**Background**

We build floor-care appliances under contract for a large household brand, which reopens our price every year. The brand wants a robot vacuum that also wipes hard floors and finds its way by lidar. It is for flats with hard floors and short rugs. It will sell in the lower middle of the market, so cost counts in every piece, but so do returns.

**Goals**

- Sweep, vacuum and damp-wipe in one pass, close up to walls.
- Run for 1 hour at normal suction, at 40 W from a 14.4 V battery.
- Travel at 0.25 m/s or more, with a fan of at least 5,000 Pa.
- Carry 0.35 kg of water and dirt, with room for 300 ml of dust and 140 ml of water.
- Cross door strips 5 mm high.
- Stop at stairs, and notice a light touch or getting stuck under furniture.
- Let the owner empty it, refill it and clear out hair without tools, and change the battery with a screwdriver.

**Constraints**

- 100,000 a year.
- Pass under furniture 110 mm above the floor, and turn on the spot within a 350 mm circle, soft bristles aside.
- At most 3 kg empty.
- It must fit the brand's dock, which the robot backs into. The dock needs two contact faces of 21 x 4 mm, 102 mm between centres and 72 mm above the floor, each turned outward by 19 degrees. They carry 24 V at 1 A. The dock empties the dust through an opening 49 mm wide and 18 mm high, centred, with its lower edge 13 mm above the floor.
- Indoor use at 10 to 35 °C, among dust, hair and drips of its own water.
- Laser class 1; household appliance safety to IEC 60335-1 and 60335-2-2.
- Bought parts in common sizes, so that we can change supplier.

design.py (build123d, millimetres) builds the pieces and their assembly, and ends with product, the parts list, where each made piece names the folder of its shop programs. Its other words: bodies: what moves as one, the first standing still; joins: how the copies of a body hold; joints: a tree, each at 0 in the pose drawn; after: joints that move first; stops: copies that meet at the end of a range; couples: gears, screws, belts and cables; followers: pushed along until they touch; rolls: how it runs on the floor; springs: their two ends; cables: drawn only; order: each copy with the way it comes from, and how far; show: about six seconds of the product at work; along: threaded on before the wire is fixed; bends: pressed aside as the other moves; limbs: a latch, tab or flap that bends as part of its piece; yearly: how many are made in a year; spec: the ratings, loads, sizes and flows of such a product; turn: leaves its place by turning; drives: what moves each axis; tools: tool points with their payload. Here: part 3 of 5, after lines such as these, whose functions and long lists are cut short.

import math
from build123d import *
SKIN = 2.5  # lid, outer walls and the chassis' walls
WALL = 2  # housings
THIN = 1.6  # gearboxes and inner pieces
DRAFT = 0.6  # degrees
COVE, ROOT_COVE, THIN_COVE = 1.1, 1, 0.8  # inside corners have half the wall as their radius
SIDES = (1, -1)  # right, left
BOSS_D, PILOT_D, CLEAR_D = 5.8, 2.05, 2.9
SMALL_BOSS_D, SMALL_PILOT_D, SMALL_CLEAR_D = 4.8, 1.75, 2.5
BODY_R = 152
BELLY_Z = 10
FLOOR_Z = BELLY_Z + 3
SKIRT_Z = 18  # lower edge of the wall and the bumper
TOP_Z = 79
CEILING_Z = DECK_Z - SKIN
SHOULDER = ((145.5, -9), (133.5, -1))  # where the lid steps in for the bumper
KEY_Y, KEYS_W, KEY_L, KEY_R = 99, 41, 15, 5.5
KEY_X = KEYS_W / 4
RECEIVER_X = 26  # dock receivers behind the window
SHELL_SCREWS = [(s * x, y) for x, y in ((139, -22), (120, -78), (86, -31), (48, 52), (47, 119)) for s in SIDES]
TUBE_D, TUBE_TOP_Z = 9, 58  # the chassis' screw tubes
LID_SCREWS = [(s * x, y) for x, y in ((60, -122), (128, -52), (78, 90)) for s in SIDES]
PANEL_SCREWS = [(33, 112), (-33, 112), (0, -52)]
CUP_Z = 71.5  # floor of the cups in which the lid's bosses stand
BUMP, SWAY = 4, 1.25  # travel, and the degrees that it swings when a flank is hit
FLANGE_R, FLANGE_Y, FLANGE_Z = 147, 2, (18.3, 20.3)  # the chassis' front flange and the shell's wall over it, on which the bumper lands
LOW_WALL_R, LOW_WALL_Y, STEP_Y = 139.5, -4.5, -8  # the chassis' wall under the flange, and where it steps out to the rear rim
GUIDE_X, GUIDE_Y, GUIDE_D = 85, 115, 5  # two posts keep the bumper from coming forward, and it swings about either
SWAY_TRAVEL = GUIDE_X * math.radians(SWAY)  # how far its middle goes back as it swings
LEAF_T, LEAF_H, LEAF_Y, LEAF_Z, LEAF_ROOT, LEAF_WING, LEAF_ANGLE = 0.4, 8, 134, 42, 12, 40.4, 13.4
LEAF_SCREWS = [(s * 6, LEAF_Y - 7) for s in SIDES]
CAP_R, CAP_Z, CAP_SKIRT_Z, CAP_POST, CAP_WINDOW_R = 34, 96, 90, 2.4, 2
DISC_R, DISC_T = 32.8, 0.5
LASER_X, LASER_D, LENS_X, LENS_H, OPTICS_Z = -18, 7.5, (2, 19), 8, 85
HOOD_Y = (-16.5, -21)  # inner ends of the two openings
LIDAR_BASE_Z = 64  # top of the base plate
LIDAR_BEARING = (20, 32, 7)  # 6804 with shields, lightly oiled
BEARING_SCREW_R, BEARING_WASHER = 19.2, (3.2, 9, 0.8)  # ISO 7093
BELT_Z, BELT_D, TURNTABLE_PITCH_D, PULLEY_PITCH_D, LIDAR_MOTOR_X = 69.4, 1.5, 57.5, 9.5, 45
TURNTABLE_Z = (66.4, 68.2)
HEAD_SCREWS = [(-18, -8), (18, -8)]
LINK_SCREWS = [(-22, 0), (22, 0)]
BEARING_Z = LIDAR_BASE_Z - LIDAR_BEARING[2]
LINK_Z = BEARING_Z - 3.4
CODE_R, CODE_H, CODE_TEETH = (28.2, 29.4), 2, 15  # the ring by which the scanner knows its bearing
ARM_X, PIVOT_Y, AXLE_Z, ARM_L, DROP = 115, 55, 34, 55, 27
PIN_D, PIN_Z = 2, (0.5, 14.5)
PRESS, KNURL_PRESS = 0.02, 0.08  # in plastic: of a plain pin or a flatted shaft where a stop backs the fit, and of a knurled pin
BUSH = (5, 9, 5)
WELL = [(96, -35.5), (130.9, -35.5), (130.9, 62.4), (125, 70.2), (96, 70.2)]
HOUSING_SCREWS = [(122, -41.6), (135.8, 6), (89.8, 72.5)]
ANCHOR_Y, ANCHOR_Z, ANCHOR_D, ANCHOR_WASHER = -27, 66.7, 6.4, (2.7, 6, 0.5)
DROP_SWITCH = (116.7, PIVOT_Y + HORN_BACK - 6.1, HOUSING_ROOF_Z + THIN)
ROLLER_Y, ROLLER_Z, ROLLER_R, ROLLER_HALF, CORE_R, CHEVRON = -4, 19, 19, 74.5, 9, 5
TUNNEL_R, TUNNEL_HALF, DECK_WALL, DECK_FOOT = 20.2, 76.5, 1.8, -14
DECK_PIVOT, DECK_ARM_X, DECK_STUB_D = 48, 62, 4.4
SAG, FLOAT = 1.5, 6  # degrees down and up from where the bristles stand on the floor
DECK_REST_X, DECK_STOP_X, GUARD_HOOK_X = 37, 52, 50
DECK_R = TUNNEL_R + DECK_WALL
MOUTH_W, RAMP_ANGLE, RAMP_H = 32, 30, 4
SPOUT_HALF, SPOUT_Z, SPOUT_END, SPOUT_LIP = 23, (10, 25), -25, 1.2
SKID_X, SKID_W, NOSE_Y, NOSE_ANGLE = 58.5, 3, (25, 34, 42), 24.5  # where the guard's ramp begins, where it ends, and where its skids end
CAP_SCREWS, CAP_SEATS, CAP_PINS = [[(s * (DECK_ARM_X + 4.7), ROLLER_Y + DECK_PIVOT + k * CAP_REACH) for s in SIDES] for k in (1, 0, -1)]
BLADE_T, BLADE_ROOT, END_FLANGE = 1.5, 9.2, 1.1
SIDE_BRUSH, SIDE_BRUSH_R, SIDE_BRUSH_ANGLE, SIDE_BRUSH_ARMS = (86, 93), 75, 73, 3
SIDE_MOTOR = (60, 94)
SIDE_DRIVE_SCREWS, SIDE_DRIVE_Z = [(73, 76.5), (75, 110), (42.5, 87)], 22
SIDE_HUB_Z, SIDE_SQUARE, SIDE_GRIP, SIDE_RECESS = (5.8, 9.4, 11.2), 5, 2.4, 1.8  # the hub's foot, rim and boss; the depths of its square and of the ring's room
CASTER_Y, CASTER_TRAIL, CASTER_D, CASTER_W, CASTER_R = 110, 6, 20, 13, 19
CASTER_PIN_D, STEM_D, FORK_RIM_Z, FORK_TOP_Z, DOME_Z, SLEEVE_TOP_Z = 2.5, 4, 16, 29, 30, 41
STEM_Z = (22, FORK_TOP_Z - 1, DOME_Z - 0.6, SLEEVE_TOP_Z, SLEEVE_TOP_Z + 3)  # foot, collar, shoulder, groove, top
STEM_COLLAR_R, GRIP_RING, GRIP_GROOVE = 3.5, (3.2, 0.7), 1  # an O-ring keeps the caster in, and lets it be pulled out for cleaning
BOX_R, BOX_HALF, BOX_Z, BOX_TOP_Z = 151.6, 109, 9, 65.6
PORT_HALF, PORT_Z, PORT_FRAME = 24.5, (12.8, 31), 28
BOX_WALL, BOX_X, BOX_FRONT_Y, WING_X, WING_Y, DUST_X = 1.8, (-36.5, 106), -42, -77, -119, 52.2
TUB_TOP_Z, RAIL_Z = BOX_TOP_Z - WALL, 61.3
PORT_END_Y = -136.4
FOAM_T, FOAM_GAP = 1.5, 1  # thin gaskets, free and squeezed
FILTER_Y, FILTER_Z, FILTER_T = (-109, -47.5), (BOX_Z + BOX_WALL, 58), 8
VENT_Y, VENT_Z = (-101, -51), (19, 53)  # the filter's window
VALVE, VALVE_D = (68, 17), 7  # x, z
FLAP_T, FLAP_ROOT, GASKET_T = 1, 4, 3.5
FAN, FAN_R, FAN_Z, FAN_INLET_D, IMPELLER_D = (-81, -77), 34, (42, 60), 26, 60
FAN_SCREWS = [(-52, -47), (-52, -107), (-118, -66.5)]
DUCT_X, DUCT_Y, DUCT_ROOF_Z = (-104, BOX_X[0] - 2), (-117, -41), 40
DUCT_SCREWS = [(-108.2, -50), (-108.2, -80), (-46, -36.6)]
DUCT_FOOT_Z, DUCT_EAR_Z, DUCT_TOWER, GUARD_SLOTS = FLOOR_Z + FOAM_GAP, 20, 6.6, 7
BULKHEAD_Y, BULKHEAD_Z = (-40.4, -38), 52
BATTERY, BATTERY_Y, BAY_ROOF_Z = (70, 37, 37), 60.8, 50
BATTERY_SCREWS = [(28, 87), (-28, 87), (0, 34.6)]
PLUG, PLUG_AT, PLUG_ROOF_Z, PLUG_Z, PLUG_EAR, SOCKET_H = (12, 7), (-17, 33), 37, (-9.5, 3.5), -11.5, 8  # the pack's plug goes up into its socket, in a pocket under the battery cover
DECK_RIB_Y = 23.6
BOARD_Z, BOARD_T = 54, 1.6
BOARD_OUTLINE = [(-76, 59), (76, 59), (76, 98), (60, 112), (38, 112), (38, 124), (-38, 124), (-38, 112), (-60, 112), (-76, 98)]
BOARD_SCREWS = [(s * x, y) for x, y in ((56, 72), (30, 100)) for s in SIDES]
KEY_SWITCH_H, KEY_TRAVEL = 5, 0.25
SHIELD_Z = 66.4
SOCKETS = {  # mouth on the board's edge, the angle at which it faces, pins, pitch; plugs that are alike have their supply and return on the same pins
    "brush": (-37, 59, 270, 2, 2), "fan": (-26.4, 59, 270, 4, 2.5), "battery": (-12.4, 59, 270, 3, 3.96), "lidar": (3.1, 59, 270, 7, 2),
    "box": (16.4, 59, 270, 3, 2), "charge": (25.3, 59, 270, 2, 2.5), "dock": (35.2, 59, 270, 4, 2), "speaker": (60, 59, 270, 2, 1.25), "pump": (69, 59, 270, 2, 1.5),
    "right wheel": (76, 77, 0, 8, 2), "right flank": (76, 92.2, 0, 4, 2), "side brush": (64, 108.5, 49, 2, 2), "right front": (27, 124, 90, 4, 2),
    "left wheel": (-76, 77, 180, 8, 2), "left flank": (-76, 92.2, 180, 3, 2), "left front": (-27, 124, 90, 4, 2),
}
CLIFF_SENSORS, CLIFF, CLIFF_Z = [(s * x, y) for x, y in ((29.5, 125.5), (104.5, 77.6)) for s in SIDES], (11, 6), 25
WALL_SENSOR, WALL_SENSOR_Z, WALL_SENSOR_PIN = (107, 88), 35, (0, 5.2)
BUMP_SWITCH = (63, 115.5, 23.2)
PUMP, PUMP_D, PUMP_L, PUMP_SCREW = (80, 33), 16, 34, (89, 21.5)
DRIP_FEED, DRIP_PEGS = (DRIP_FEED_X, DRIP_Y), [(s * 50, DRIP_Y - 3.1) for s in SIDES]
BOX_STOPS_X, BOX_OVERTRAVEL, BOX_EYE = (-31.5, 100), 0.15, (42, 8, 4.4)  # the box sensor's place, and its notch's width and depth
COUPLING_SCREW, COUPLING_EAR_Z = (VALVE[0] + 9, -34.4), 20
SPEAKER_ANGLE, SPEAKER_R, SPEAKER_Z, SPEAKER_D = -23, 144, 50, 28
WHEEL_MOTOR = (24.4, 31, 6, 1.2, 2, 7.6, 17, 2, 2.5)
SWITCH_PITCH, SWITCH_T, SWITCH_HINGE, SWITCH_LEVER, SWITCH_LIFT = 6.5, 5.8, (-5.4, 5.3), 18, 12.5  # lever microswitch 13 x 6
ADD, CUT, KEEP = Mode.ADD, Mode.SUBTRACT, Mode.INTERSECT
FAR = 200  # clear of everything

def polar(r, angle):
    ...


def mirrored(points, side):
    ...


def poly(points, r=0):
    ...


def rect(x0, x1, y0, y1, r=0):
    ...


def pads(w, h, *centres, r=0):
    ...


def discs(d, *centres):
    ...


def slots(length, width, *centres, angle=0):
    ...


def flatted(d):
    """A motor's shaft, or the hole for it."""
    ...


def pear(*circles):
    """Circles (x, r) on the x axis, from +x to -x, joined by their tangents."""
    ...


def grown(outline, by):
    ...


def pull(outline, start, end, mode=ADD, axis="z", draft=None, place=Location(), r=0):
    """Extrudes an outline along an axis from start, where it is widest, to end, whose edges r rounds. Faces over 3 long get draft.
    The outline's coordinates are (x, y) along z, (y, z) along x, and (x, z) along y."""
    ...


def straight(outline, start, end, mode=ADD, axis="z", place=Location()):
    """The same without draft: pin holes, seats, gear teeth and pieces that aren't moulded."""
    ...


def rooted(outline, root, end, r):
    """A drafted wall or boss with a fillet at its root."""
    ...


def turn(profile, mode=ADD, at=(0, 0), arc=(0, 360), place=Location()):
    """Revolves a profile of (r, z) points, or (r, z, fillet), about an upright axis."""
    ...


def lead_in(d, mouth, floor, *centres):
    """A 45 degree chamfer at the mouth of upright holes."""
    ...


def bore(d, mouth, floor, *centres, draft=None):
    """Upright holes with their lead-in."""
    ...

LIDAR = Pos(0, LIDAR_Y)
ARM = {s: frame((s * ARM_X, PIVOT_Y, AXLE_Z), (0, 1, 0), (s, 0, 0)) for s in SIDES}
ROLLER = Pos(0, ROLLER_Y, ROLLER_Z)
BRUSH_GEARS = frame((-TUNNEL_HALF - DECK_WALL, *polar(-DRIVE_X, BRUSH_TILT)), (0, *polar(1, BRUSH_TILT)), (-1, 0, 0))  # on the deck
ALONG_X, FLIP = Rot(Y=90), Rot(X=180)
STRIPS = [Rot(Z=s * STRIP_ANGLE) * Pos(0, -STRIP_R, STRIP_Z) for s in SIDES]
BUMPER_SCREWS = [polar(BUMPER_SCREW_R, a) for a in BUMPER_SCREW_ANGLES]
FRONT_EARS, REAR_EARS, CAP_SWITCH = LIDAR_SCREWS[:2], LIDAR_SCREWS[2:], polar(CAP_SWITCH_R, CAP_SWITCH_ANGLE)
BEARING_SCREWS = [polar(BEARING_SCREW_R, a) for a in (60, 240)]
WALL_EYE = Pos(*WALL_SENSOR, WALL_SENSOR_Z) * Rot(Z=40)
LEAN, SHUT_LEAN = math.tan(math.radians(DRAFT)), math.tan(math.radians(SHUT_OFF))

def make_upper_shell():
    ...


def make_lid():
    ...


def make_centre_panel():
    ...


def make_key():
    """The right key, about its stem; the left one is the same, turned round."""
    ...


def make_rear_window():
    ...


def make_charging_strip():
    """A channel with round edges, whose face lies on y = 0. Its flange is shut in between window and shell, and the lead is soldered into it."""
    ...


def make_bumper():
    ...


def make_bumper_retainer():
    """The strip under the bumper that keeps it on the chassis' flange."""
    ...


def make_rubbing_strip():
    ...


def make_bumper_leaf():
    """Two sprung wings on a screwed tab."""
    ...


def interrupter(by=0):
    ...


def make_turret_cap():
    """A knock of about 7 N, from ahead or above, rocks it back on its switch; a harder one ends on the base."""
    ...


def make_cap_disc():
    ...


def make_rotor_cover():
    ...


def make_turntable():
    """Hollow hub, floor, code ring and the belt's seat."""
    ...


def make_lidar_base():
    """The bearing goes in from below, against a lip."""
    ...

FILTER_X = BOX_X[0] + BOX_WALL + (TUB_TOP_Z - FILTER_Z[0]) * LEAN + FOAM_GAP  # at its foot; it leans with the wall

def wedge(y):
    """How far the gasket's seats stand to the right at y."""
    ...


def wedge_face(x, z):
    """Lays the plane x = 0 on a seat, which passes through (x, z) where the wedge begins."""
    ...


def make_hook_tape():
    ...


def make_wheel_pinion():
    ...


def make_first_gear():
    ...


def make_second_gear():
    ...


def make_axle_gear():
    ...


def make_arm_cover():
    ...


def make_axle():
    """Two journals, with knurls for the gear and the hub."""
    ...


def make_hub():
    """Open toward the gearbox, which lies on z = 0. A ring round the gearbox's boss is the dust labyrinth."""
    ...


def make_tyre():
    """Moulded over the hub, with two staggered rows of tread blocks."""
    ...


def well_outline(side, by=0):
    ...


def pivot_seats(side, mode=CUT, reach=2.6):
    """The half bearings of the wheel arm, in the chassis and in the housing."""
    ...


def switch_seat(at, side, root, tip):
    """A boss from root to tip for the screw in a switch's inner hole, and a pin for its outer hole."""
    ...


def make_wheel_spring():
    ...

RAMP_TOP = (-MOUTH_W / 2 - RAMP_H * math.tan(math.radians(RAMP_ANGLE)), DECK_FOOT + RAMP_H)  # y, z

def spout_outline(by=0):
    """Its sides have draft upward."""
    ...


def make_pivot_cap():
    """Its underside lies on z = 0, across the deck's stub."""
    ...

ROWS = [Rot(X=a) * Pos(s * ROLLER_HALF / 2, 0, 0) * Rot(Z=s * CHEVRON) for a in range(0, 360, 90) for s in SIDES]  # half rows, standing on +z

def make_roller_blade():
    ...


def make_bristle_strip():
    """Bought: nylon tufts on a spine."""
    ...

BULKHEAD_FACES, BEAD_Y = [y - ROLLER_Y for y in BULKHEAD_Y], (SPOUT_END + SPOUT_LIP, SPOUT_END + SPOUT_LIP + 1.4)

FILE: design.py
FOLD, FOLD_ROOT, FOLD_T, BELLOWS_BORE, BELLOWS_FLANGE = 9, 3, 0.6, 1.3, 4.6  # all but the wall are measured from the spout's bore
FOLDS_Y = [(BEAD_Y[1], SPOUT_END - 2.4), (SPOUT_END - 4.4, BULKHEAD_FACES[1])]


def bellows_room(mode):
    straight(spout_outline(BELLOWS_BORE), BEAD_Y[1], BULKHEAD_FACES[0] - FOLD_T, mode, "y")
    straight(spout_outline(FOLD_ROOT - FOLD_T), BEAD_Y[0], BULKHEAD_FACES[1] + FOLD_T, mode, "y")
    for front, rear in FOLDS_Y:
        straight(spout_outline(FOLD - FOLD_T), front - FOLD_T, rear + FOLD_T, mode, "y")


def make_bellows():
    """A bead that is stretched over the spout's lip, two deep folds, a neck in the bulkhead, and a flange on which the box seals.
    At 35 Shore A the folds take 0.3 N for each millimetre that the spout moves."""
    rear, front = BULKHEAD_FACES
    with BuildPart() as bellows:
        straight(spout_outline(2.1), front, rear, axis="y")
        straight(spout_outline(FOLD_ROOT), BEAD_Y[1], front, axis="y")
        for fold in FOLDS_Y:
            straight(spout_outline(FOLD), *fold, axis="y")
        straight(spout_outline(BELLOWS_FLANGE), rear, rear - FOLD_T, axis="y")
        bellows_room(CUT)
        straight(spout_outline(THIN + SPOUT_LIP + 0.4) - spout_outline(BELLOWS_BORE), *BEAD_Y, axis="y")
    return bellows.part


def make_inlet_gasket():
    """Foam 2 thick round the box's inlet, squeezed to 1.3 on the bellows' flange."""
    with BuildPart() as gasket:
        straight(spout_outline(BELLOWS_FLANGE) - spout_outline(BELLOWS_BORE + 0.1), 0, 2)
    return gasket.part


# ---------------------------------------------------------------- side brush and caster, about their upright axes

SIDE_ARMS = [Rot(Z=k * 360 / SIDE_BRUSH_ARMS) for k in range(SIDE_BRUSH_ARMS)]
FERRULE = (9.5, 17.5, 3, 2.2)  # from, to, wide, high; the hub's arms end short of the cliff sensor's view


def ferrule_channels(mode):
    low, (start, end, wide, deep) = SIDE_HUB_Z[0], FERRULE
    for arm in SIDE_ARMS:
        straight(rect(start, end + 1, -wide / 2, wide / 2), low, low + deep, mode, place=arm)


def make_side_brush_hub():
    """It pulls off by hand; its floor lies between the shaft's square and the ring."""
    (low, rim, top), (_, end, wide, deep) = SIDE_HUB_Z, FERRULE
    with BuildPart() as hub:
        pull(discs(18), low, rim)
        for arm in SIDE_ARMS:
            pull(rect(7.6, end, -wide / 2 - 1.3, wide / 2 + 1.3), low, low + deep + 1.3, place=arm)
        ferrule_channels(CUT)
        pull(discs(14.8), rim, low + 1.5, CUT)
        pull(discs(SIDE_SQUARE + 4.6), low + 1, top)
        straight(pads(SIDE_SQUARE + 0.1, SIDE_SQUARE + 0.1), top - SIDE_GRIP, top, CUT)
        bore(STEM_D + 0.16, top - SIDE_GRIP, low, draft=0)
        straight(discs(5.2), low, low + SIDE_RECESS, CUT)
    return hub.part


def make_tuft():
    """Bought: nylon bristles in a crimped ferrule; they spread and droop to the floor."""
    (start, end, wide, deep), low = FERRULE, SIDE_HUB_Z[0]
    with BuildPart() as tuft:
        straight(rect(start, end, -wide / 2, wide / 2), low, low + deep)
        for x, w, h, z in ((end, wide, deep, low + deep / 2), (44, 5, 2, 3.6), (60, 8, 1.5, 1.4), (SIDE_BRUSH_R, 11, 1, 0.5)):
            with BuildSketch(Plane.YZ.offset(x)):
                with Locations((0, z)):
                    Ellipse(w / 2, h / 2)
        loft()
    return tuft.part


def caster_pin_hole(side, mode):
    axle, cheek = (-CASTER_TRAIL, CASTER_D / 2), side * (CASTER_W / 2 + 2.7)
    straight(discs(CASTER_PIN_D - KNURL_PRESS, axle), 0, cheek, mode, "x")
    straight(discs(CASTER_PIN_D + 0.5, axle), cheek, side * FAR, mode, "x")


def make_caster_fork():
    """A bowl round the roller's arch, with the stem's socket on top.."""
    axle, rim_z, half = (-CASTER_TRAIL, CASTER_D / 2), FORK_RIM_Z, CASTER_W / 2 + 0.5
    with BuildPart() as arch:
        pull(rect(-half - 1.8, half + 1.8, -FAR, FAR), 5, 24)
        straight(slots(CASTER_D + 10.6, CASTER_D + 4.6, (axle[0], axle[1] - 3), angle=90), -FAR, FAR, KEEP, "x")
    with BuildPart() as fork:
        turn([(0, 6.2), (13, 6.2, 4), (CASTER_R, 12, 5), (CASTER_R + 0.1, rim_z), (0, rim_z)])  # clears a door strip
        with BuildPart(mode=CUT):
            turn([(0, 7.8), (12.3, 7.8, 2.4), (CASTER_R - THIN, 12.6, 3.4), (CASTER_R - 1.5, rim_z), (0, rim_z)])
            add(arch.part, mode=CUT)
        with BuildPart():
            add(arch.part)
            straight(rect(-FAR, FAR, -FAR, FAR), rim_z, FORK_TOP_Z, KEEP)
        pull(discs(STEM_D + 4.2), 17, FORK_TOP_Z - 1)
        with BuildPart(mode=CUT):
            pull(rect(-half - 0.1, half + 0.1, -FAR, FAR), 4, 24)
            straight(slots(CASTER_D + 11.4, CASTER_D + 1.4, (axle[0], axle[1] - 5), angle=90), -FAR, FAR, KEEP, "x")
        bore(STEM_D - 0.08, STEM_Z[1], STEM_Z[0] - 0.4, draft=0)
        for s in SIDES:
            caster_pin_hole(s, CUT)
    return fork.part


def make_caster_roller():
    r, half, hole = CASTER_D / 2, CASTER_W / 2, CASTER_PIN_D / 2 + 0.08
    side = [(hole, half + 0.2), (hole + 1.6, half + 0.2), (hole + 1.8, 1), (r - 2.6, 1), (r - 2.4, half), (r - 0.8, half, 0.8)]
    with BuildPart() as roller:
        turn([*side, (r, 0, 20), *[(p[0], -p[1], *p[2:]) for p in side[::-1]]])
    return roller.part


def make_caster_stem():
    """Knurled foot, thrust collar, journal and the ring's groove.."""
    r, (foot, collar, shoulder, groove, top), neck_d, wide = STEM_D / 2, STEM_Z, GRIP_RING[0], GRIP_GROOVE
    with BuildPart() as stem:
        turn([(0, foot), (r - 0.3, foot), (r, foot + 0.3), (r, collar), (STEM_COLLAR_R, collar, 0.3), (STEM_COLLAR_R, shoulder, 0.3), (r, shoulder), (r, groove), (neck_d / 2, groove),
              (neck_d / 2, groove + wide), (r, groove + wide), (r, top - 0.3), (r - 0.3, top), (0, top)])
    return stem.part


# ---------------------------------------------------------------- chassis and what it carries

BOTH = lambda points: [p for s in SIDES for p in mirrored(points, s)]
BAY = (BATTERY[0] + 2, BATTERY[1] + 2)
COVER_T, COVER_EAR_Z = 1.6, 13.8
SPEAKER_GROOVE = 2.6


def plug_pocket(by=0, r=0):
    return rect(PLUG_AT[0] - PLUG[0] / 2 - 2 - by, PLUG_AT[0] + PLUG[0] / 2 + 2 + by, DECK_RIB_Y + SKIN - by / 2, BATTERY_Y - BAY[1] / 2 + 2, r)


def battery_cover_outline(by=0):
    over_plug = rect(PLUG_AT[0] - PLUG[0] / 2 - 4 - by, 0, DECK_RIB_Y + 1.5 - by, BATTERY_Y, 2)
    return pads(BAY[0] + 4 + 2 * by, BAY[1] + 4 + 2 * by, (0, BATTERY_Y), r=2) + over_plug + slots(14 + 2 * by, 10 + 2 * by, *[(x, y + math.copysign(2, BATTERY_Y - y)) for x, y in BATTERY_SCREWS], angle=90)


def screw_boss(points, top, pilot=PILOT_D, deep=9):
    """A boss from the floor up to top; tall ones are cored from below."""
    outside = (BOSS_D if pilot == PILOT_D else SMALL_BOSS_D) + (1.2 if top > 30 else 0)
    rooted(discs(outside, *points), FLOOR_Z, top, THIN_COVE)
    bore(pilot, top, top - deep, *points)
    if top > 30:
        pull(discs(outside - 3, *points), BELLY_Z - 1, top - deep - 1.5, CUT)


RIBS = [((48, 25), (48, 52), 40), ((37, 52), (48, 52), 46), ((37, 72), (56, 72), 46), ((56, 72), (86.5, 72), 20), ((30, 81), (30, 100), 46),
        ((30, 100), (30, 121), 24), ((0, 81), (0, 89), 30), ((131.6, -22), (136, -22), 32), ((107.6, -78), (117, -78), 20)]  # from, to, top


def rib(a, b, top):
    pull(rect(min(a[0], b[0]) - 0.9, max(a[0], b[0]) + 0.9, min(a[1], b[1]) - 0.9, max(a[1], b[1]) + 0.9), FLOOR_Z, top)


def bay_outline(by=0):
    return pads(BAY[0] + 2 * by, BAY[1] + 2 * by, (0, BATTERY_Y), r=by + 0.5)


def chassis_walls():
    """All long walls and ribs, with fillets where they meet each other and the floor."""
    wall_y = BULKHEAD_Y
    with BuildPart(mode=Mode.PRIVATE) as walls:
        # wheel wells, bulkhead, the box's rail, battery bay and the plug's pocket
        for s in SIDES:
            pull(well_outline(s, WALL), FLOOR_Z, AXLE_Z)
            for x, y in HOUSING_SCREWS:  # webs from the well to its bosses
                pull(pads(5.6, 5.6, (s * min(max(x, WELL[0][0] - 3.4), WELL[1][0] + 3.4), max(y, WELL[0][1] - 3.4))), FLOOR_Z, AXLE_Z)
        pull(rect(WELL[0][0] - WALL, BOX_HALF - 0.2, wall_y[0] + 1, WELL[0][1] + 3), FLOOR_Z, AXLE_Z)
        pull(rect(DUCT_X[1] + 0.3, BOX_HALF - 0.2, *wall_y), FLOOR_Z, BULKHEAD_Z)
        pull(rect(BOX_X[1] - 0.2, BOX_HALF - 0.2, -98, wall_y[0] + 1), FLOOR_Z, RAIL_Z)
        pull(bay_outline(SKIN), FLOOR_Z, BAY_ROOF_Z + WALL)
        pull(plug_pocket(SKIN), FLOOR_Z, PLUG_ROOF_Z + SKIN)
        # ribs: ahead of the brush deck, and from the battery bay to the bosses round it
        pull(rect(-56, 56, DECK_RIB_Y, DECK_RIB_Y + SKIN), FLOOR_Z, 40)
        rib((20, 25), (20, 40.4), 40)
        for s in SIDES:
            for a, b, top in RIBS:
                rib(*mirrored([a, b], s), top)
        fillet([edge for edge in walls.edges() if edge.bounding_box().size.Z > 5 and edge.is_interior], COVE)
        straight(discs(2 * BODY_R), FLOOR_Z - 1, FLOOR_Z)
        *roots, _ = walls.edges().filter_by_position(Axis.Z, FLOOR_Z - 0.01, FLOOR_Z + 0.01).sort_by(SortBy.LENGTH)
        fillet(roots, ROOT_COVE)
    return walls.part


def box_bay():
    left, right, front = DUCT_X[1] + 1, BOX_X[1] - 0.2, BULKHEAD_Y[0]
    return poly([(left + wedge(front), front), (left + wedge(WING_Y), WING_Y + 0.6), (-FAR, WING_Y + 0.6), (-FAR, -FAR), (right, -FAR), (right, front)])

def chassis_hull():
    """The outside: a chamfered belly, the rim under the shell, and the flange inside the bumper."""
    rear, low_r = (180, 360), LOW_WALL_R
    with BuildPart(mode=Mode.PRIVATE) as hull:
        turn([(0, BELLY_Z), (141, BELLY_Z), (BODY_R - 0.8, 16.5), (BODY_R - 0.8, SKIRT_Z), (BODY_R - SKIN - 0.3, SKIRT_Z), (BODY_R - SKIN - 0.3, TOP_Z), (0, TOP_Z)], arc=rear)
        straight(rect(-FAR, FAR, SHOULDER[0][1] - 2.4, FAR), SKIRT_Z, TOP_Z, CUT)
        straight(rect(-FAR, FAR, STEP_Y, FAR), 0, TOP_Z, CUT)
        turn([(0, BELLY_Z), (low_r - 6, BELLY_Z), (low_r, 16), (low_r, FLANGE_Z[0], ROOT_COVE), (low_r + 2, FLANGE_Z[0]), (low_r + 2, FLANGE_Z[1]), (0, FLANGE_Z[1])], at=(0, LOW_WALL_Y), arc=(-3, 183))
        straight(discs(2 * FLANGE_R, (0, FLANGE_Y)) & rect(-FAR, FAR, STEP_Y, FAR), FLANGE_Z[0], TOP_Z)
        straight(rect(-145, 145, -12, STEP_Y), SKIRT_Z, TOP_Z)
    return hull.part


def make_chassis():
    low_r, wall_y, ledge = LOW_WALL_R, BULKHEAD_Y, BELLY_Z + COVER_T + SKIN
    deck_y, caster = ROLLER_Y + DECK_PIVOT, (0, CASTER_Y)
    with BuildPart() as chassis:
        straight(discs(2 * BODY_R), BELLY_Z - 1, FLANGE_Z[1])
        turn([(0, FLOOR_Z), (140.4, FLOOR_Z), (147, 17.2, WALL), (147, FLANGE_Z[1]), (0, FLANGE_Z[1])], CUT, arc=(184, 356))
        turn([(0, FLOOR_Z), (low_r - 6.8, FLOOR_Z), (low_r - SKIN, 17.2), (low_r - SKIN, FLANGE_Z[1]), (0, FLANGE_Z[1])], CUT, (0, LOW_WALL_Y), (-4, 184))
        # walls, the ledge over the battery cover, and the caster's dome
        add(chassis_walls())
        straight(battery_cover_outline(SKIN), FLOOR_Z - 1, ledge)
        rooted(bay_outline(SKIN - (ledge - FLOOR_Z) * LEAN), ledge, ledge + 2, ROOT_COVE)
        straight(discs(13, *BATTERY_SCREWS), FLOOR_Z - 1, COVER_EAR_Z + 1.8)
        rooted(discs(2 * CASTER_R + 7, caster), FLOOR_Z, DOME_Z + SKIN, COVE)
        rooted(discs(STEM_D + 4.2, caster), DOME_Z + SKIN, SLEEVE_TOP_Z, COVE)
        pull(rect(-LEAF_ROOT + 2, LEAF_ROOT - 2, LEAF_Y - 7.8, LEAF_Y - 6.2) + discs(SMALL_BOSS_D, *LEAF_SCREWS), DOME_Z, LEAF_Z)
        with BuildPart():  # seats: sensors, switches, pump, speaker, the drip bar's spigot and the brush deck
            pull(pads(CLIFF[0] + 5.2, CLIFF[1] + 4, *CLIFF_SENSORS, r=1), FLOOR_Z - 1, CLIFF_Z)
            pull(pads(CLIFF[0] + 3, 3, *[(x, WELL[-1][1] + WALL + 0.3) for x, _ in CLIFF_SENSORS[2:]]), FLOOR_Z - 1, CLIFF_Z)
            for s in SIDES:
                pull(pads(12, 2.8, (s * BUMP_SWITCH[0], BUMP_SWITCH[1])), FLOOR_Z - 1, BUMP_SWITCH[2])
                switch_seat(BUMP_SWITCH, s, FLOOR_Z - 1, BUMP_SWITCH[2])
            rooted(discs(PUMP_D + 4, PUMP), FLOOR_Z, FLOOR_Z + 9, THIN_COVE)
            bore(PUMP_D + 0.4, FLOOR_Z + 9, FLOOR_Z, PUMP)
            cradle = Rot(Z=SPEAKER_ANGLE)
            pull(pads(SPEAKER_GROOVE + 3.2, 2.4, *[(SPEAKER_R - SPEAKER_GROOVE / 2, s * 8) for s in SIDES]), FLOOR_Z - 1, SPEAKER_Z - 6, place=cradle)
            straight(discs(SPEAKER_D, (0, SPEAKER_Z)), SPEAKER_R - SPEAKER_GROOVE, SPEAKER_R, CUT, "x", cradle)
            pull(discs(3.2, DRIP_FEED), FLOOR_Z - 1, FLOOR_Z + 6)
            for s in SIDES:
                pull(pads(2.6, 14, (s * (DECK_ARM_X + 2.9), deck_y)), FLOOR_Z - 1, ROLLER_Z)
                pull(pads(6, WALL, (s * DECK_REST_X, ROLLER_Y - DECK_R - 7.5)), FLOOR_Z - 1, ROLLER_Z - (DECK_PIVOT + DECK_R + 8.5) * math.sin(math.radians(SAG)))
        # bosses
        screw_boss(BOTH(HOUSING_SCREWS), AXLE_Z)
        screw_boss(CAP_SCREWS, ROLLER_Z, SMALL_PILOT_D, 7)
        pull(discs(4, *CAP_PINS), FLOOR_Z - 1, ROLLER_Z)
        straight(discs(SMALL_CLEAR_D - 0.2, *CAP_PINS), ROLLER_Z, ROLLER_Z + WALL)
        screw_boss(SIDE_DRIVE_SCREWS, SIDE_DRIVE_Z, deep=7)
        screw_boss([*DUCT_SCREWS, COUPLING_SCREW], DUCT_EAR_Z, deep=8)
        screw_boss([(PLUG_AT[0] + PLUG_EAR, PLUG_AT[1])], PLUG_ROOF_Z + SKIN, deep=8)
        screw_boss([PUMP_SCREW], FLOOR_Z + PUMP_L)
        screw_boss([WALL_SENSOR], WALL_SENSOR_Z, SMALL_PILOT_D, 7)
        pull(rect(-1.4, 1.4, 2.4, 6.8), FLOOR_Z - 1 - WALL_SENSOR_Z, 0, place=WALL_EYE)
        straight(discs(1.6, WALL_SENSOR_PIN), 0, WALL, place=WALL_EYE)
        screw_boss(BOARD_SCREWS, BOARD_Z)
        screw_boss(FAN_SCREWS[2:], FAN_Z[0])
        pull(discs(BOSS_D, *BATTERY_SCREWS), COVER_EAR_Z, COVER_EAR_Z + 8.4)
        rooted(discs(TUBE_D, *SHELL_SCREWS), FLOOR_Z, TUBE_TOP_Z, THIN_COVE)
        add(chassis_hull(), mode=KEEP)
        # rooms that open downward
        pull(discs(TUBE_D - 2.8, *SHELL_SCREWS), BELLY_Z, TUBE_TOP_Z - WALL, CUT)
        straight(discs(CLEAR_D, *SHELL_SCREWS), TUBE_TOP_Z - WALL, TUBE_TOP_Z, CUT)
        pull(pads(*BAY, (0, BATTERY_Y), r=1.7), BELLY_Z, BAY_ROOF_Z, CUT, r=COVE)
        straight(battery_cover_outline(0.25), BELLY_Z, BELLY_Z + COVER_T, CUT)
        pull(discs(9.4, *BATTERY_SCREWS), BELLY_Z, COVER_EAR_Z, CUT)
        bore(PILOT_D, COVER_EAR_Z, COVER_EAR_Z + 7, *BATTERY_SCREWS)
        pull(plug_pocket(r=COVE), BELLY_Z, PLUG_ROOF_Z, CUT)
        straight(pads(PLUG[0] + 2.7, PLUG[1] + 2.7, PLUG_AT, r=0.8), PLUG_ROOF_Z, PLUG_ROOF_Z + SKIN, CUT)
        turn([(0, BELLY_Z), (CASTER_R + 1.1, BELLY_Z), (CASTER_R + 0.85, DOME_Z, COVE), (4, DOME_Z), (4, DOME_Z - 0.6), (STEM_D / 2 + 0.08, DOME_Z - 0.6),
              (STEM_D / 2 + 0.08, SLEEVE_TOP_Z), (0, SLEEVE_TOP_Z)], CUT, caster)
        lead_in(STEM_D + 0.16, STEM_Z[2], SLEEVE_TOP_Z, caster)
        bore(SMALL_PILOT_D, LEAF_Z, LEAF_Z - 8, *LEAF_SCREWS)
        pull(pads(CLIFF[0] + 2, CLIFF[1] + 1, *CLIFF_SENSORS, r=THIN_COVE), BELLY_Z, CLIFF_Z - WALL, CUT)
        straight(pads(CLIFF[0] + 0.2, CLIFF[1] + 0.2, *CLIFF_SENSORS), CLIFF_Z - WALL, CLIFF_Z, CUT)
        pull(discs(1.6, DRIP_FEED), BELLY_Z, FLOOR_Z + 6, CUT)
        straight(discs(1.8, DRIP_PEGS[0]) + slots(3, 1.8, DRIP_PEGS[1]), BELLY_Z, BELLY_Z + 1.6, CUT)  # the hole by the feed locates the drip bar, and a slot keeps it in line
        with BuildPart(mode=CUT):  # openings: wheels, brush deck, side brush, box, bellows and water coupling
            for s in SIDES:
                pull(well_outline(s, 0.05), AXLE_Z, BELLY_Z - 1)
                pivot_seats(s, ADD)
                straight(discs(DECK_STUB_D + 0.3, (deck_y, ROLLER_Z)), s * DECK_ARM_X, s * (DECK_ARM_X + 8), axis="x")
            end, reach = TUNNEL_HALF + DECK_WALL + 1, WELL[0][0] - WALL - 0.1
            straight(poly([(end, ROLLER_Y - 28), (end, ROLLER_Y - 11), (end + 8, ROLLER_Y - 11), (end + 8, ROLLER_Y + 11), (end, ROLLER_Y + 11), (end, ROLLER_Y + 26.6), (-end, ROLLER_Y + 26.6),
                           (-reach, ROLLER_Y + 26.6), (-reach, ROLLER_Y - 15), (-end, ROLLER_Y - 15), (-end, ROLLER_Y - 28)]) - pads(9, 5, *BOTH([(DECK_REST_X, ROLLER_Y - DECK_R - 8)])), BELLY_Z, FLOOR_Z + COVE)
            straight(pads(SKID_W + 1.2, NOSE_Y[2] - 24, *BOTH([(SKID_X, ROLLER_Y + NOSE_Y[2] / 2 + 13)])), BELLY_Z, FLOOR_Z)
            straight(discs(10.8, SIDE_BRUSH), BELLY_Z, FLANGE_Z[0])
            straight(box_bay(), BELLY_Z, FLANGE_Z[1])
            straight(rect(-BOX_HALF - 0.6, BOX_HALF + 0.6, -FAR, -80) - discs(2 * BOX_R - 6.4), BELLY_Z, FLANGE_Z[1])
            pull(rect(-SPOUT_HALF - 2.3, SPOUT_HALF + 2.3, -45, -35), BULKHEAD_Z, ROLLER_Z + SPOUT_Z[0] - 2.1)
            pull(pads(11.2, 6, (VALVE[0], sum(wall_y) / 2)), BULKHEAD_Z, FLOOR_Z)
        # two ribs stop the box; its sensor stands back from them, in a notch
        stop_y = BOX_FRONT_Y - (TUB_TOP_Z - FLOOR_Z) * LEAN + BOX_OVERTRAVEL
        for x in BOX_STOPS_X:
            pull(rect(x - 1.1, x + 1.1, stop_y, sum(wall_y) / 2), FLOOR_Z, BULKHEAD_Z)
        pull(pads(BOX_EYE[1] + 0.3, 4, (BOX_EYE[0], sum(wall_y) / 2)), BULKHEAD_Z, BULKHEAD_Z - BOX_EYE[2], CUT)
        with BuildPart(mode=CUT):  # slots for the bumper's posts, and notches in which its bosses swing
            straight(slots(GUIDE_D + BUMP + 1, GUIDE_D + 0.4, *BOTH([(GUIDE_X, GUIDE_Y - (BUMP + 1) / 2)]), angle=90), *FLANGE_Z)
            for x, y in BUMPER_SCREWS:
                half = SMALL_BOSS_D / 2 + 0.4 + abs(GUIDE_Y - y) * math.radians(SWAY)
                back = SMALL_BOSS_D / 2 + 0.4 + max(BUMP, SWAY_TRAVEL + abs(x) * math.radians(SWAY))
                straight(rect(x - half, x + half, y - back, FAR, 2), *FLANGE_Z)
    return chassis.part


def make_battery_cover():
    with BuildPart() as cover:
        straight(battery_cover_outline(), BELLY_Z, BELLY_Z + COVER_T)
        pull(discs(8.8, *BATTERY_SCREWS), BELLY_Z, COVER_EAR_Z)
        straight(discs(5.6, *BATTERY_SCREWS), BELLY_Z, COVER_EAR_Z - 1.5, CUT)
        straight(discs(CLEAR_D, *BATTERY_SCREWS), BELLY_Z, COVER_EAR_Z, CUT)
        straight(pads(BATTERY[0] - 4, 1.2, (0, BATTERY_Y - 12), (0, BATTERY_Y + 12)), BELLY_Z + COVER_T, BELLY_Z + COVER_T + 1)  # ribs
    return cover.part


def make_battery_pad():
    """Foam 2 thick, squeezed to 1.4 under the pack."""
    with BuildPart() as pad:
        straight(pads(40, 14, r=3), 0, 2)
    return pad.part


def make_pump_clamp():
    """A cap on the pump's shoulder, which lies on z = 0, with a screw ear; its slot keys the pump by the spigots."""
    ear = Vector(PUMP_SCREW) - Vector(PUMP)
    with BuildPart() as clamp:
        straight(pear((ear.length, 3.4), (0, PUMP_D / 2 + 1.8)), 0, THIN, place=Rot(Z=math.degrees(math.atan2(ear.Y, ear.X))))
        straight(discs(PUMP_D + 3.2), -2, 0)
        bore(PUMP_D + 0.3, -2, 0)
        straight(slots(11.6, 3.4) + discs(CLEAR_D, (ear.X, ear.Y)), 0, THIN, CUT)
    return clamp.part


def duct_face(behind=0):
    return [(DUCT_X[1] + wedge(y) - behind, y) for y in DUCT_Y]


def duct_outline(r=2):
    return poly([*duct_face(), (DUCT_X[0], DUCT_Y[1]), (DUCT_X[0], -90), (-77, DUCT_Y[0])], r)


def tower_outline(r):
    return poly([*duct_face(), *duct_face(DUCT_TOWER)[::-1]], r)


def guard_slots(mode):
    """The window toward the box, with bars that keep fingers and litter from the impeller."""
    pitch = (VENT_Y[1] - VENT_Y[0] + THIN) / GUARD_SLOTS
    for y in [VENT_Y[0] + k * pitch for k in range(GUARD_SLOTS)]:
        straight(rect(y, y + pitch - THIN, *VENT_Z, 1), DUCT_X[1] + 1, DUCT_X[1] + wedge(y) - 2.6, mode, "x")


def duct_ears():
    *left, (x, y) = DUCT_SCREWS
    return slots(10, 7, *[(u + 1.5, v) for u, v in left]) + slots(10, 7, (x, y - 1.5), angle=90)


def make_duct_gasket():
    """Foam under the duct's rim, squeezed by a third."""
    with BuildPart() as gasket:
        straight(grown(duct_outline(), 0.4) - grown(duct_outline(), -3), 0, FOAM_T)
    return gasket.part


def make_fan_duct():
    """The clean-air chamber between the filter and the fan's inlet; the chassis is its floor."""
    w, foot = THIN, DUCT_FOOT_Z
    with BuildPart() as duct:
        pull(duct_outline(), foot, DUCT_ROOF_Z)
        pull(tower_outline(0) & duct_outline(), foot, RAIL_Z)
        fillet(duct.edges().sort_by_distance((DUCT_X[1] - DUCT_TOWER, FAN[1], DUCT_ROOF_Z))[0], THIN_COVE)
        straight(duct_ears(), DUCT_EAR_Z, DUCT_EAR_Z + WALL)
        pull(grown(duct_outline(3), -w), foot, DUCT_ROOF_Z - w, CUT, r=THIN_COVE)
        pull(grown(tower_outline(3), -w), foot, RAIL_Z - w, CUT, r=THIN_COVE)
        pull(discs(BOSS_D, *FAN_SCREWS[:2]), DUCT_ROOF_Z - 1, FAN_Z[0] - 8)
        straight(discs(BOSS_D, *FAN_SCREWS[:2]), DUCT_ROOF_Z, FAN_Z[0])
        bore(PILOT_D, FAN_Z[0], FAN_Z[0] - 6.8, *FAN_SCREWS[:2])
        straight(discs(FAN_INLET_D + 4, FAN), DUCT_ROOF_Z - w, DUCT_ROOF_Z, CUT)
        straight(discs(CLEAR_D, *DUCT_SCREWS), DUCT_EAR_Z, DUCT_EAR_Z + WALL, CUT)
        guard_slots(CUT)
    return duct.part


def make_filter_gasket():
    """Foam, squeezed to 2.5 between the duct and the box."""
    with BuildPart() as gasket:
        straight(rect(VENT_Y[0] - 4, VENT_Y[1] + 4, VENT_Z[0] - 4, VENT_Z[1] + 4, 4) - rect(*VENT_Y, *VENT_Z, 2), 0, GASKET_T)
    return gasket.part


def make_fan_gasket():
    """Foam 3 thick, squeezed to 2 under the fan."""
    with BuildPart() as gasket:
        straight(discs(FAN_INLET_D + 18) - discs(FAN_INLET_D + 4), 0, 3)
    return gasket.part


def make_main_board():
    with BuildPart() as board:
        straight(poly(BOARD_OUTLINE, 2) - discs(CLEAR_D, *BOARD_SCREWS), 0, BOARD_T)
    return board.part


def make_board_shield():
    """A clear roof on four hollow legs; the plugs stand free round it."""
    foot = BOARD_Z + BOARD_T
    with BuildPart() as shield:
        straight(poly([(-62, 67), (62, 67), (62, 96), (50, 106), (26, 106), (26, 87), (-26, 87), (-26, 106), (-50, 106), (-62, 96)], 2), SHIELD_Z, SHIELD_Z + 1.2)
        straight(pads(15, 34, SOCKETS["battery"][:2], r=2), SHIELD_Z, SHIELD_Z + 1.2, CUT)
        pull(discs(7.8, *BOARD_SCREWS), SHIELD_Z, foot)
        pull(discs(5.5, *BOARD_SCREWS), SHIELD_Z + 1.2, foot + 1.2, CUT)
        straight(discs(CLEAR_D, *BOARD_SCREWS), foot, foot + 1.2, CUT)
    return shield.part


# ---------------------------------------------------------------- bought units, to their catalogue sizes


def make_screw(d, length, head_d, head_h, point):
    """Pan head with a cross recess."""
    tip = d * 0.1 if point else d * 0.38
    with BuildPart() as screw:
        turn([(0, -length), (tip, -length), (d / 2, -length + (point or d * 0.12)), (d / 2, 0), (head_d / 2, 0), (head_d / 2, head_h, head_h * 0.5), (0, head_h)])
        straight(pads(d, d / 4) + pads(d / 4, d), head_h * 0.45, head_h, CUT)
    return screw.part


def make_tapping_screw(d, length):
    return make_screw(d, length, 1.9 * d, 0.83 * d, 0.8 * d)


def make_machine_screw(d, length):
    return make_screw(d, length, 2 * d, 0.82 * d, 0)


def make_dowel(d, length):
    with BuildPart() as pin:
        straight(discs(d), 0, length)
        chamfer(pin.edges().filter_by(GeomType.CIRCLE), d / 10)
    return pin.part


def make_ring(inside, outside, width):
    with BuildPart() as ring:
        straight(discs(outside) - discs(inside), 0, width)
    return ring.part


def make_o_ring(inside, cord):
    with BuildPart() as ring:
        Torus((inside + cord) / 2, cord / 2)
    return ring.part


def make_motor(sizes, encoder=False):
    """The can's front lies on z = 0, with its threads along y."""
    d, length, boss_d, boss_h, shaft_d, _, pitch, thread, tabs = sizes
    with BuildPart() as motor:
        turn([(0, -length), (d / 2 - 0.5, -length), (d / 2 - 0.5, 2.5 - length), (d / 2, 2.5 - length), (d / 2, 0, 0.9), (boss_d / 2, 0), (boss_d / 2, boss_h), (0, boss_h)])
        straight(discs(boss_d), -length - 2.5, -length)  # rear bearing
        straight(pads(0.4, 2.6, (d / 3, 0), (-d / 3, 0)), -length - tabs, -length)  # terminals
        if encoder:  # Hall board, cap over the magnet disc, and a six-way socket
            straight(discs(d - 2), -length - 3.5, -length - 2)
            straight(discs(13) + pads(4, 11, (8.6, 0)), -length - 7.5, -length - 3.5)
        straight(discs(shaft_d + 0.04), -3, boss_h, CUT)
        straight(discs(thread, (0, pitch / 2), (0, -pitch / 2)), -3, 0, CUT)
    return motor.part


def make_motor_shaft(sizes):
    with BuildPart() as shaft:
        straight(discs(sizes[4]), -2.9, sizes[5])
        chamfer(shaft.edges().group_by(Axis.Z)[-1], 0.2)
        straight(discs(sizes[4]) - flatted(sizes[4]), sizes[3] + 0.2, sizes[5], CUT)
    return shaft.part


def make_side_gearmotor():
    """A flat spur gearbox with three ears and an upright motor, about the output's axis."""
    (mx, my), z = [m - b for m, b in zip(SIDE_MOTOR, SIDE_BRUSH)], SIDE_DRIVE_Z
    ears = [(x - SIDE_BRUSH[0], y - SIDE_BRUSH[1]) for x, y in SIDE_DRIVE_SCREWS]
    with BuildPart() as unit:
        straight(pear((0, 12.5), (mx, 14.5)), z, z + 10)
        for x, y in ears:
            straight(slots(13, 6.6, (-3.2, 0)), z, z + WALL, place=Pos(x, y) * Rot(Z=math.degrees(math.atan2(y - my, x - max(x, mx)))))
        turn([(0, z + 10), (13.5, z + 10), (13.5, z + 25, 1), (4, z + 25), (4, z + 26), (0, z + 26)], at=(mx, my))
        straight(discs(10), SIDE_HUB_Z[2] + 0.5, z)
        straight(discs(7.2), BELLY_Z, z, CUT)
        straight(discs(CLEAR_D, *ears), z, z + WALL, CUT)
    return unit.part


def make_side_output():
    """Its tip goes through the hub, and has a groove for the ring that holds it."""
    low, _, top = SIDE_HUB_Z
    foot, groove = top - SIDE_GRIP, low + SIDE_RECESS
    with BuildPart() as shaft:
        straight(discs(7.1), top + 0.3, SIDE_DRIVE_Z - 0.1)
        straight(pads(SIDE_SQUARE, SIDE_SQUARE), foot, top + 0.6)
        straight(discs(STEM_D), low + 0.2, foot + 0.5)
        straight(discs(STEM_D + 1) - discs(GRIP_RING[0]), groove - GRIP_GROOVE, groove, CUT)
    return shaft.part


def make_fan_case():
    """Volute with its inlet below, a tangent outlet to the left, and the motor's driver board on top; about the impeller's axis."""
    (low, high), scroll = FAN_Z, (0.2, 1.4)
    ears = [(x - FAN[0], y - FAN[1]) for x, y in FAN_SCREWS]
    top = scroll[1] + FAN_R
    with BuildPart() as case:
        straight(discs(2 * FAN_R, scroll) + rect(-47, scroll[0], top - 21, top), low, high)
        for x, y in ears:
            straight(slots(14, 6.6, (-3.7, 0)), low, low + WALL, place=Pos(x, y) * Rot(Z=math.degrees(math.atan2(y, x))))
        straight(discs(34), high, high + 6)
        straight(poly([polar(20, a) for a in range(18, 360, 72)], 2), high + 6, high + 7.4)
        straight(pads(12, 5, (0, 11)), high + 7.4, high + 11.4)  # socket
        straight(discs(2 * FAN_R - 3, scroll) + rect(-48, scroll[0], top - 19.5, top - 1.5), low + 1.5, high - 1.5, CUT)
        straight(discs(FAN_INLET_D) + discs(CLEAR_D, *ears), low, low + WALL, CUT)
        straight(discs(3.1), high - 2, high + 5, CUT)
    return case.part


def make_impeller():
    low, high = FAN_Z[0] + 2.2, FAN_Z[0] + 10
    with BuildPart() as impeller:
        straight(discs(IMPELLER_D) - discs(FAN_INLET_D - 2), low, low + 0.9)
        straight(discs(IMPELLER_D), high - 0.9, high)
        for a in range(0, 360, 40):
            straight(pads(23, 0.8), low, high, place=Rot(Z=a) * Pos(20.5, 0) * Rot(Z=-48))
        straight(discs(22), high, FAN_Z[1] - 2)  # the outer rotor
        straight(discs(3), high, FAN_Z[1] + 4.9)
    return impeller.part


def make_battery():
    """Four 18650 cells in a sleeve, with the protection board; its lead leaves on the -y side."""
    with BuildPart() as pack:
        straight(pads(*BATTERY[1:], r=9.2), -BATTERY[0] / 2, BATTERY[0] / 2, axis="x")
        fillet(pack.faces().filter_by(Axis.X).edges(), 1)  # the sleeve is shrunk over the ends
    return pack.part


def plug_outline(by=0):
    """One corner is cut off as a key."""
    x, y = PLUG[0] / 2 + by, PLUG[1] / 2 + by
    return poly([(-x, -y), (x, -y), (x, y - 1.6), (x - 1.6, y), (-x, y)])


def make_battery_socket():
    """Its collar reaches down through the pocket's roof, whose top lies on z = 0."""
    with BuildPart() as socket:
        straight(pads(PLUG[0] + 4.4, PLUG[1] + 4.4, r=0.8), 0, SOCKET_H)
        straight(pads(PLUG[0] + 2.4, PLUG[1] + 2.4, r=0.8), -SKIN, 0)
        straight(slots(12, 6, (PLUG_EAR + 3, 0)) - discs(CLEAR_D, (PLUG_EAR, 0)), 0, WALL)
        straight(plug_outline(0.04), -SKIN, PLUG_Z[1], CUT)
    return socket.part


def make_battery_plug():
    with BuildPart() as plug:
        straight(plug_outline(), *PLUG_Z)
    return plug.part


def make_pump():
    with BuildPart() as pump:
        turn([(0, 0), (PUMP_D / 2 - 0.5, 0), (PUMP_D / 2, 0.5), (PUMP_D / 2, PUMP_L, 1), (0, PUMP_L)])
        straight(discs(3.2, (-4, 0), (4, 0)) - discs(1.6, (-4, 0), (4, 0)), PUMP_L, PUMP_L + 6)
    return pump.part


def make_water_coupling():
    """An elbow with a socket for the box's valve, and a screw ear."""
    x, z = VALVE
    with BuildPart() as elbow:
        straight(rect(x - 5, x + 5, BULKHEAD_Y[0], -33.4, 1), FLOOR_Z, COUPLING_EAR_Z + WALL)
        straight(slots(10, 5.8, (COUPLING_SCREW[0] - 2, COUPLING_SCREW[1])), COUPLING_EAR_Z, COUPLING_EAR_Z + WALL)
        straight(discs(3.2, (x, -35.4)), COUPLING_EAR_Z, COUPLING_EAR_Z + 8)
        straight(discs(4.1, VALVE), BULKHEAD_Y[0], -34.4, CUT, "y")
        pull(discs(5.7, VALVE), BULKHEAD_Y[0], BULKHEAD_Y[0] + 0.85, CUT, "y", 45)  # finds the valve's nose
        straight(discs(1.6, (x, -35.4)), z, COUPLING_EAR_Z + 8, CUT)
        straight(discs(CLEAR_D, COUPLING_SCREW), COUPLING_EAR_Z, COUPLING_EAR_Z + WALL, CUT)
    return elbow.part


def make_speaker():
    """28 x 5; the rim's front lies on z = 0."""
    with BuildPart() as speaker:
        turn([(0, -5), (6.75, -5), (6.75, -SPEAKER_GROOVE), (SPEAKER_D / 2, -SPEAKER_GROOVE), (SPEAKER_D / 2, 0), (12, 0), (4, -1.6), (0, -1)])
    return speaker.part


def make_cliff_sensor():
    """Emitter and receiver in a snap-in housing that looks down; its flange lies on z = 0."""
    end = CLIFF[0] / 2
    with BuildPart() as sensor:
        straight(pads(*CLIFF), -8, 0)
        for s in SIDES:  # spring arms with barbs
            straight(poly(mirrored([(end - 1.5, -7), (end - 0.7, -7), (end - 0.7, -1.2), (end, -1.2), (end, -0.6), (end - 1.5, -0.6)], s)), -CLIFF[1], CLIFF[1], CUT, "y")
            straight(poly(mirrored([(end, -5), (end + 0.55, -2.5), (end + 0.55, -WALL - 0.1), (end, -WALL - 0.1)], s)), -2, 2, axis="y")
        straight(pads(CLIFF[0] + 2.4, CLIFF[1] + 2), 0, 1.2)
        straight(pads(7, 3.6), 1.2, 4.6)  # socket
        straight(discs(3, (-2.6, 0), (2.6, 0)), -9, -8)
    return sensor.part


def make_wall_sensor():
    """It looks along +x; its screw ear lies on z = 0 at the origin."""
    with BuildPart() as sensor:
        straight(discs(5.6) + rect(-2.8, 2.8, 0, 4), 0, THIN)
        straight(rect(-5, 2, 3.2, 16, 0.6), 0, 7)
        straight(discs(3, (6.5, 3.5), (12.7, 3.5)), 2, 3, axis="x")
        straight(discs(SMALL_CLEAR_D) + discs(1.8, WALL_SENSOR_PIN), 0, WALL + 0.4, CUT)
    return sensor.part


def make_dock_receiver():
    """It looks along -y; its top lies on z = 0."""
    with BuildPart() as receiver:
        straight(rect(-3.4, 3.4, 0, 5.5), -7, 0)
        straight(discs(4, (0, -3.5)), 0, -0.8, axis="y")
    return receiver.part


def make_box_sensor():
    """A reflective sensor behind a sunk window; it looks along -y. The grooves in its sides take the edges of a notch."""
    _, wide, high = BOX_EYE
    with BuildPart() as sensor:
        straight(rect(-wide / 2 - 1.5, wide / 2 + 1.5, -1.8, 4.2) - pads(3, 1.8, *[(s * (wide / 2 + 1.5), 0) for s in SIDES]), 0, high)
        straight(pads(4, 2.6, (0, high / 2)), -1.8, -1.5, CUT, "y")
    return sensor.part


def make_ranging_head():
    """Laser, lens and line sensor on their board, with the coil and the data diode that reach into the hub."""
    z = TURNTABLE_Z[1]
    with BuildPart() as head:
        straight(discs(SMALL_BOSS_D, *HEAD_SCREWS), z, z + 8)
        straight(rect(-22, 22, -14, 3, 4), z + 8, OPTICS_Z + 4.5)
        straight(discs(6, (LASER_X, OPTICS_Z)), -10, HOOD_Y[0] + 0.6, axis="y")
        straight(discs(7.4, (sum(LENS_X) / 2, OPTICS_Z)), -10, HOOD_Y[1] + 0.6, axis="y")
        straight(discs(12), LINK_Z + 3, z + 8)
        straight(discs(SMALL_PILOT_D, *HEAD_SCREWS), z, z + 7, CUT)
    return head.part


def make_lidar_link():
    """The fixed board under the hub, with coil, socket and the interrupter that reads the code ring; its top lies on z = 0."""
    slot_z = TURNTABLE_Z[0] - CODE_H - 0.5 - LINK_Z
    with BuildPart() as link:
        straight(discs(28) + slots(50, 8) + rect(CAP_SWITCH[0] - 5, -19, CAP_SWITCH[1] - 4, 4, 2) - discs(SMALL_CLEAR_D, *LINK_SCREWS), -1, 0)
        straight(discs(14), 0, 2.4)
        straight(pads(9, 4, (0, 9)), -4, -1)
        straight(interrupter(), 0, slot_z + CODE_H)
        straight(rect(-CODE_R[1] - 0.4, -CODE_R[0] + 0.5, -3, 3), slot_z, slot_z + CODE_H, CUT)
    return link.part


def make_belt():
    big, small = TURNTABLE_PITCH_D / 2, PULLEY_PITCH_D / 2
    with BuildPart() as belt:
        path = pear((LIDAR_MOTOR_X, small), (0, big)).wire()
        with BuildSketch(Plane(path @ 0, z_dir=path % 0)):
            Circle(BELT_D / 2)
        sweep(path=path)
    return belt.part


def make_switch_case():
    """Lever microswitch 13 x 6, lying on z = 0; the lever lies at +y, the terminals at -y."""
    with BuildPart() as case:
        straight(rect(-6.4, 6.4, -1.5, 5, 0.4) - discs(2.1, (-SWITCH_PITCH / 2, 0), (SWITCH_PITCH / 2, 0)), 0, SWITCH_T)
        straight(pads(0.5, 3.5, *[(x, -3.25) for x in (-5.08, 0, 5.08)]), SWITCH_T / 2 - 0.6, SWITCH_T / 2 + 0.6)
        straight(discs(1.3, SWITCH_HINGE), SWITCH_T / 2 - 1.7, SWITCH_T / 2 + 1.7, CUT)
    return case.part


def make_switch_lever():
    with BuildPart() as lever:
        straight(discs(1.2) + rect(0, SWITCH_LEVER, -0.15, 0.15), SWITCH_T / 2 - 1.6, SWITCH_T / 2 + 1.6, place=Pos(*SWITCH_HINGE) * Rot(Z=SWITCH_LIFT))
    return lever.part


def make_key_switch():
    """Tactile switch 6 x 6 x 5, surface mount."""
    with BuildPart() as body:
        straight(pads(6, 6), 0, 3.5)
        straight(pads(9, 0.7, (0, 2.25), (0, -2.25)), 0, 0.3)
        straight(discs(3.7), 2, 3.5, CUT)
    return body.part


def make_key_plunger():
    with BuildPart() as plunger:
        straight(discs(3.5), 2.7, KEY_SWITCH_H)
    return plunger.part


# ---------------------------------------------------------------- places

CASTER = Pos(0, CASTER_Y)
CASTER_AXLE = CASTER * Pos(0, -CASTER_TRAIL, CASTER_D / 2)
GEARS = ROLLER * BRUSH_GEARS
AXLES = {s: ARM[s] * Pos(-ARM_L, 0) for s in SIDES}
SIDE_HUB = Pos(*SIDE_BRUSH) * Rot(Z=SIDE_BRUSH_ANGLE)
LIDAR_DRIVE = LIDAR * Pos(LIDAR_MOTOR_X, 0, LIDAR_BASE_Z - WALL)
BEARING = LIDAR * Pos(Z=BEARING_Z)
KEYS = {s: Pos(s * KEY_X, KEY_Y) * Rot(Z=90 - s * 90) for s in SIDES}
KEY_SWITCHES = [*[Pos(s * KEY_X, KEY_Y, BOARD_Z + BOARD_T) for s in SIDES], LIDAR * Pos(*CAP_SWITCH, LINK_Z)]
SWITCHES = [Pos(s * x, y, z + SWITCH_T / 2) * Rot(Y=90 - s * 90) * Pos(Z=-SWITCH_T / 2) for x, y, z in (DROP_SWITCH, BUMP_SWITCH) for s in SIDES]
INLET_FLAP = Pos(0, BOX_FRONT_Y - BOX_WALL - (TUB_TOP_Z - 49) * LEAN, 49) * Rot(X=90 - DRAFT)
INLET_GASKET = Pos(0, BOX_FRONT_Y - (TUB_TOP_Z - ROLLER_Z) * LEAN, ROLLER_Z) * Rot(Z=180) * Rot(X=90 + DRAFT)
PORT_FLAP = Pos(0, PORT_END_Y, PORT_Z[1] - 1) * Rot(X=90)
GASKET = wedge_face(DUCT_X[1], DUCT_FOOT_Z) * Plane.YZ.location
RECEIVERS = [Pos(s * RECEIVER_X, -145.2, CEILING_Z) for s in SIDES]
BOX_SENSOR = Pos(BOX_EYE[0], sum(BULKHEAD_Y) / 2, BULKHEAD_Z - BOX_EYE[2])
BATTERY_SOCKET = Pos(*PLUG_AT, PLUG_ROOF_Z + SKIN)
FLOOR_LIP = ROLLER * Pos(0, *RAMP_TOP) * Rot(Z=180) * Rot(X=90 - RAMP_ANGLE)
FILTER = Pos(FILTER_X, 0, FILTER_Z[0]) * Rot(Y=-DRAFT) * Pos(Z=-FILTER_Z[0]) * Plane.YZ.location
ROLLER_ENDS = {s: ROLLER * Pos(s * (ROLLER_HALF + END_FLANGE)) * Rot(Y=-s * 90) for s in SIDES}
HALF_ROWS = [ROLLER * row * Pos(Z=BLADE_ROOT) * Rot(X=90) for row in ROWS]

def down(points, z, place=Location()):
    """Screws whose heads bear at z, driven from above."""
    return [place * Pos(x, y, z) for x, y in points]


def up(points, z, place=Location()):
    return [p * FLIP for p in down(points, z, place)]


if __name__ == "__main__":
    screw, small_screw, m2_screw = make_tapping_screw(2.6, 8), make_tapping_screw(2.2, 6.5), make_machine_screw(2, 4)
    long_screw, case_screw, m25_screw, m2_tapper = make_tapping_screw(2.6, 10), make_tapping_screw(2.2, 16), make_machine_screw(2.5, 4), make_tapping_screw(2, 10)
    bearing_washer, anchor_washer = make_ring(*BEARING_WASHER), make_ring(*ANCHOR_WASHER)
    key, key_switch, key_plunger, strip, receiver = make_key(), make_key_switch(), make_key_plunger(), make_charging_strip(), make_dock_receiver()
    arm_cover, wheel_motor, wheel_shaft, pinion = make_arm_cover(), make_motor(WHEEL_MOTOR, True), make_motor_shaft(WHEEL_MOTOR), make_wheel_pinion()
    first_gear, second_gear, axle_gear, gear_pin = make_first_gear(), make_second_gear(), make_axle_gear(), make_dowel(PIN_D, PIN_Z[1] - PIN_Z[0])
    axle, bush, hub, tyre, spring = make_axle(), make_ring(*BUSH), make_hub(), make_tyre(), make_wheel_spring()
    switch_case, switch_lever, cliff_sensor = make_switch_case(), make_switch_lever(), make_cliff_sensor()
    pivot_cap, blade, bristles, tuft, tape = make_pivot_cap(), make_roller_blade(), make_bristle_strip(), make_tuft(), make_hook_tape()
    inside, outside, width = LIDAR_BEARING
    assembly = Compound(children=[
        Location() * make_chassis(),  # Chassis-1
        Location() * make_upper_shell(),  # Upper shell-1
        Location() * make_lid(),  # Lid-1
        Location() * make_centre_panel(),  # Centre panel-1
        *[KEYS[s] * key for s in SIDES],  # Key
        Location() * make_rear_window(),  # Rear window-1
        *[place * strip for place in STRIPS],  # Charging strip
        *[place * receiver for place in RECEIVERS],  # Dock receiver
        *[place * small_screw for place in up(LID_SCREWS + PANEL_SCREWS, CUP_Z - THIN)],  # Lid screw
        *[place * screw for place in up(SHELL_SCREWS, TUBE_TOP_Z - WALL)],  # Shell screw
        Location() * make_bumper(),  # Bumper-1
        Location() * make_rubbing_strip(),  # Rubbing strip-1
        Location() * make_bumper_retainer(),  # Bumper retainer-1
        *[place * small_screw for place in up(BUMPER_SCREWS, SKIRT_Z - WALL)],  # Bumper screw
        Pos(0, LEAF_Y, LEAF_Z) * make_bumper_leaf(),  # Bumper leaf-1
        *[place * small_screw for place in down(LEAF_SCREWS, LEAF_Z + LEAF_T)],  # Leaf screw
        LIDAR * make_turret_cap(),  # Turret cap-1
        LIDAR * Pos(Z=CAP_Z - DISC_T) * make_cap_disc(),  # Cap disc-1
        LIDAR * make_lidar_base(),  # Lidar base-1
        BEARING * make_ring(inside + 4.2, outside, width),  # Lidar bearing outer ring-1
        BEARING * make_ring(inside, inside + 3.8, width),  # Lidar bearing inner ring-1
        *[place * bearing_washer for place in up(BEARING_SCREWS, BEARING_Z, LIDAR)],  # Bearing washer
        *[place * small_screw for place in up(BEARING_SCREWS, BEARING_Z - BEARING_WASHER[2], LIDAR)],  # Bearing screw
        LIDAR * make_turntable(),  # Turntable-1
        LIDAR * make_rotor_cover(),  # Rotor cover-1
        LIDAR * make_ranging_head(),  # Ranging head-1
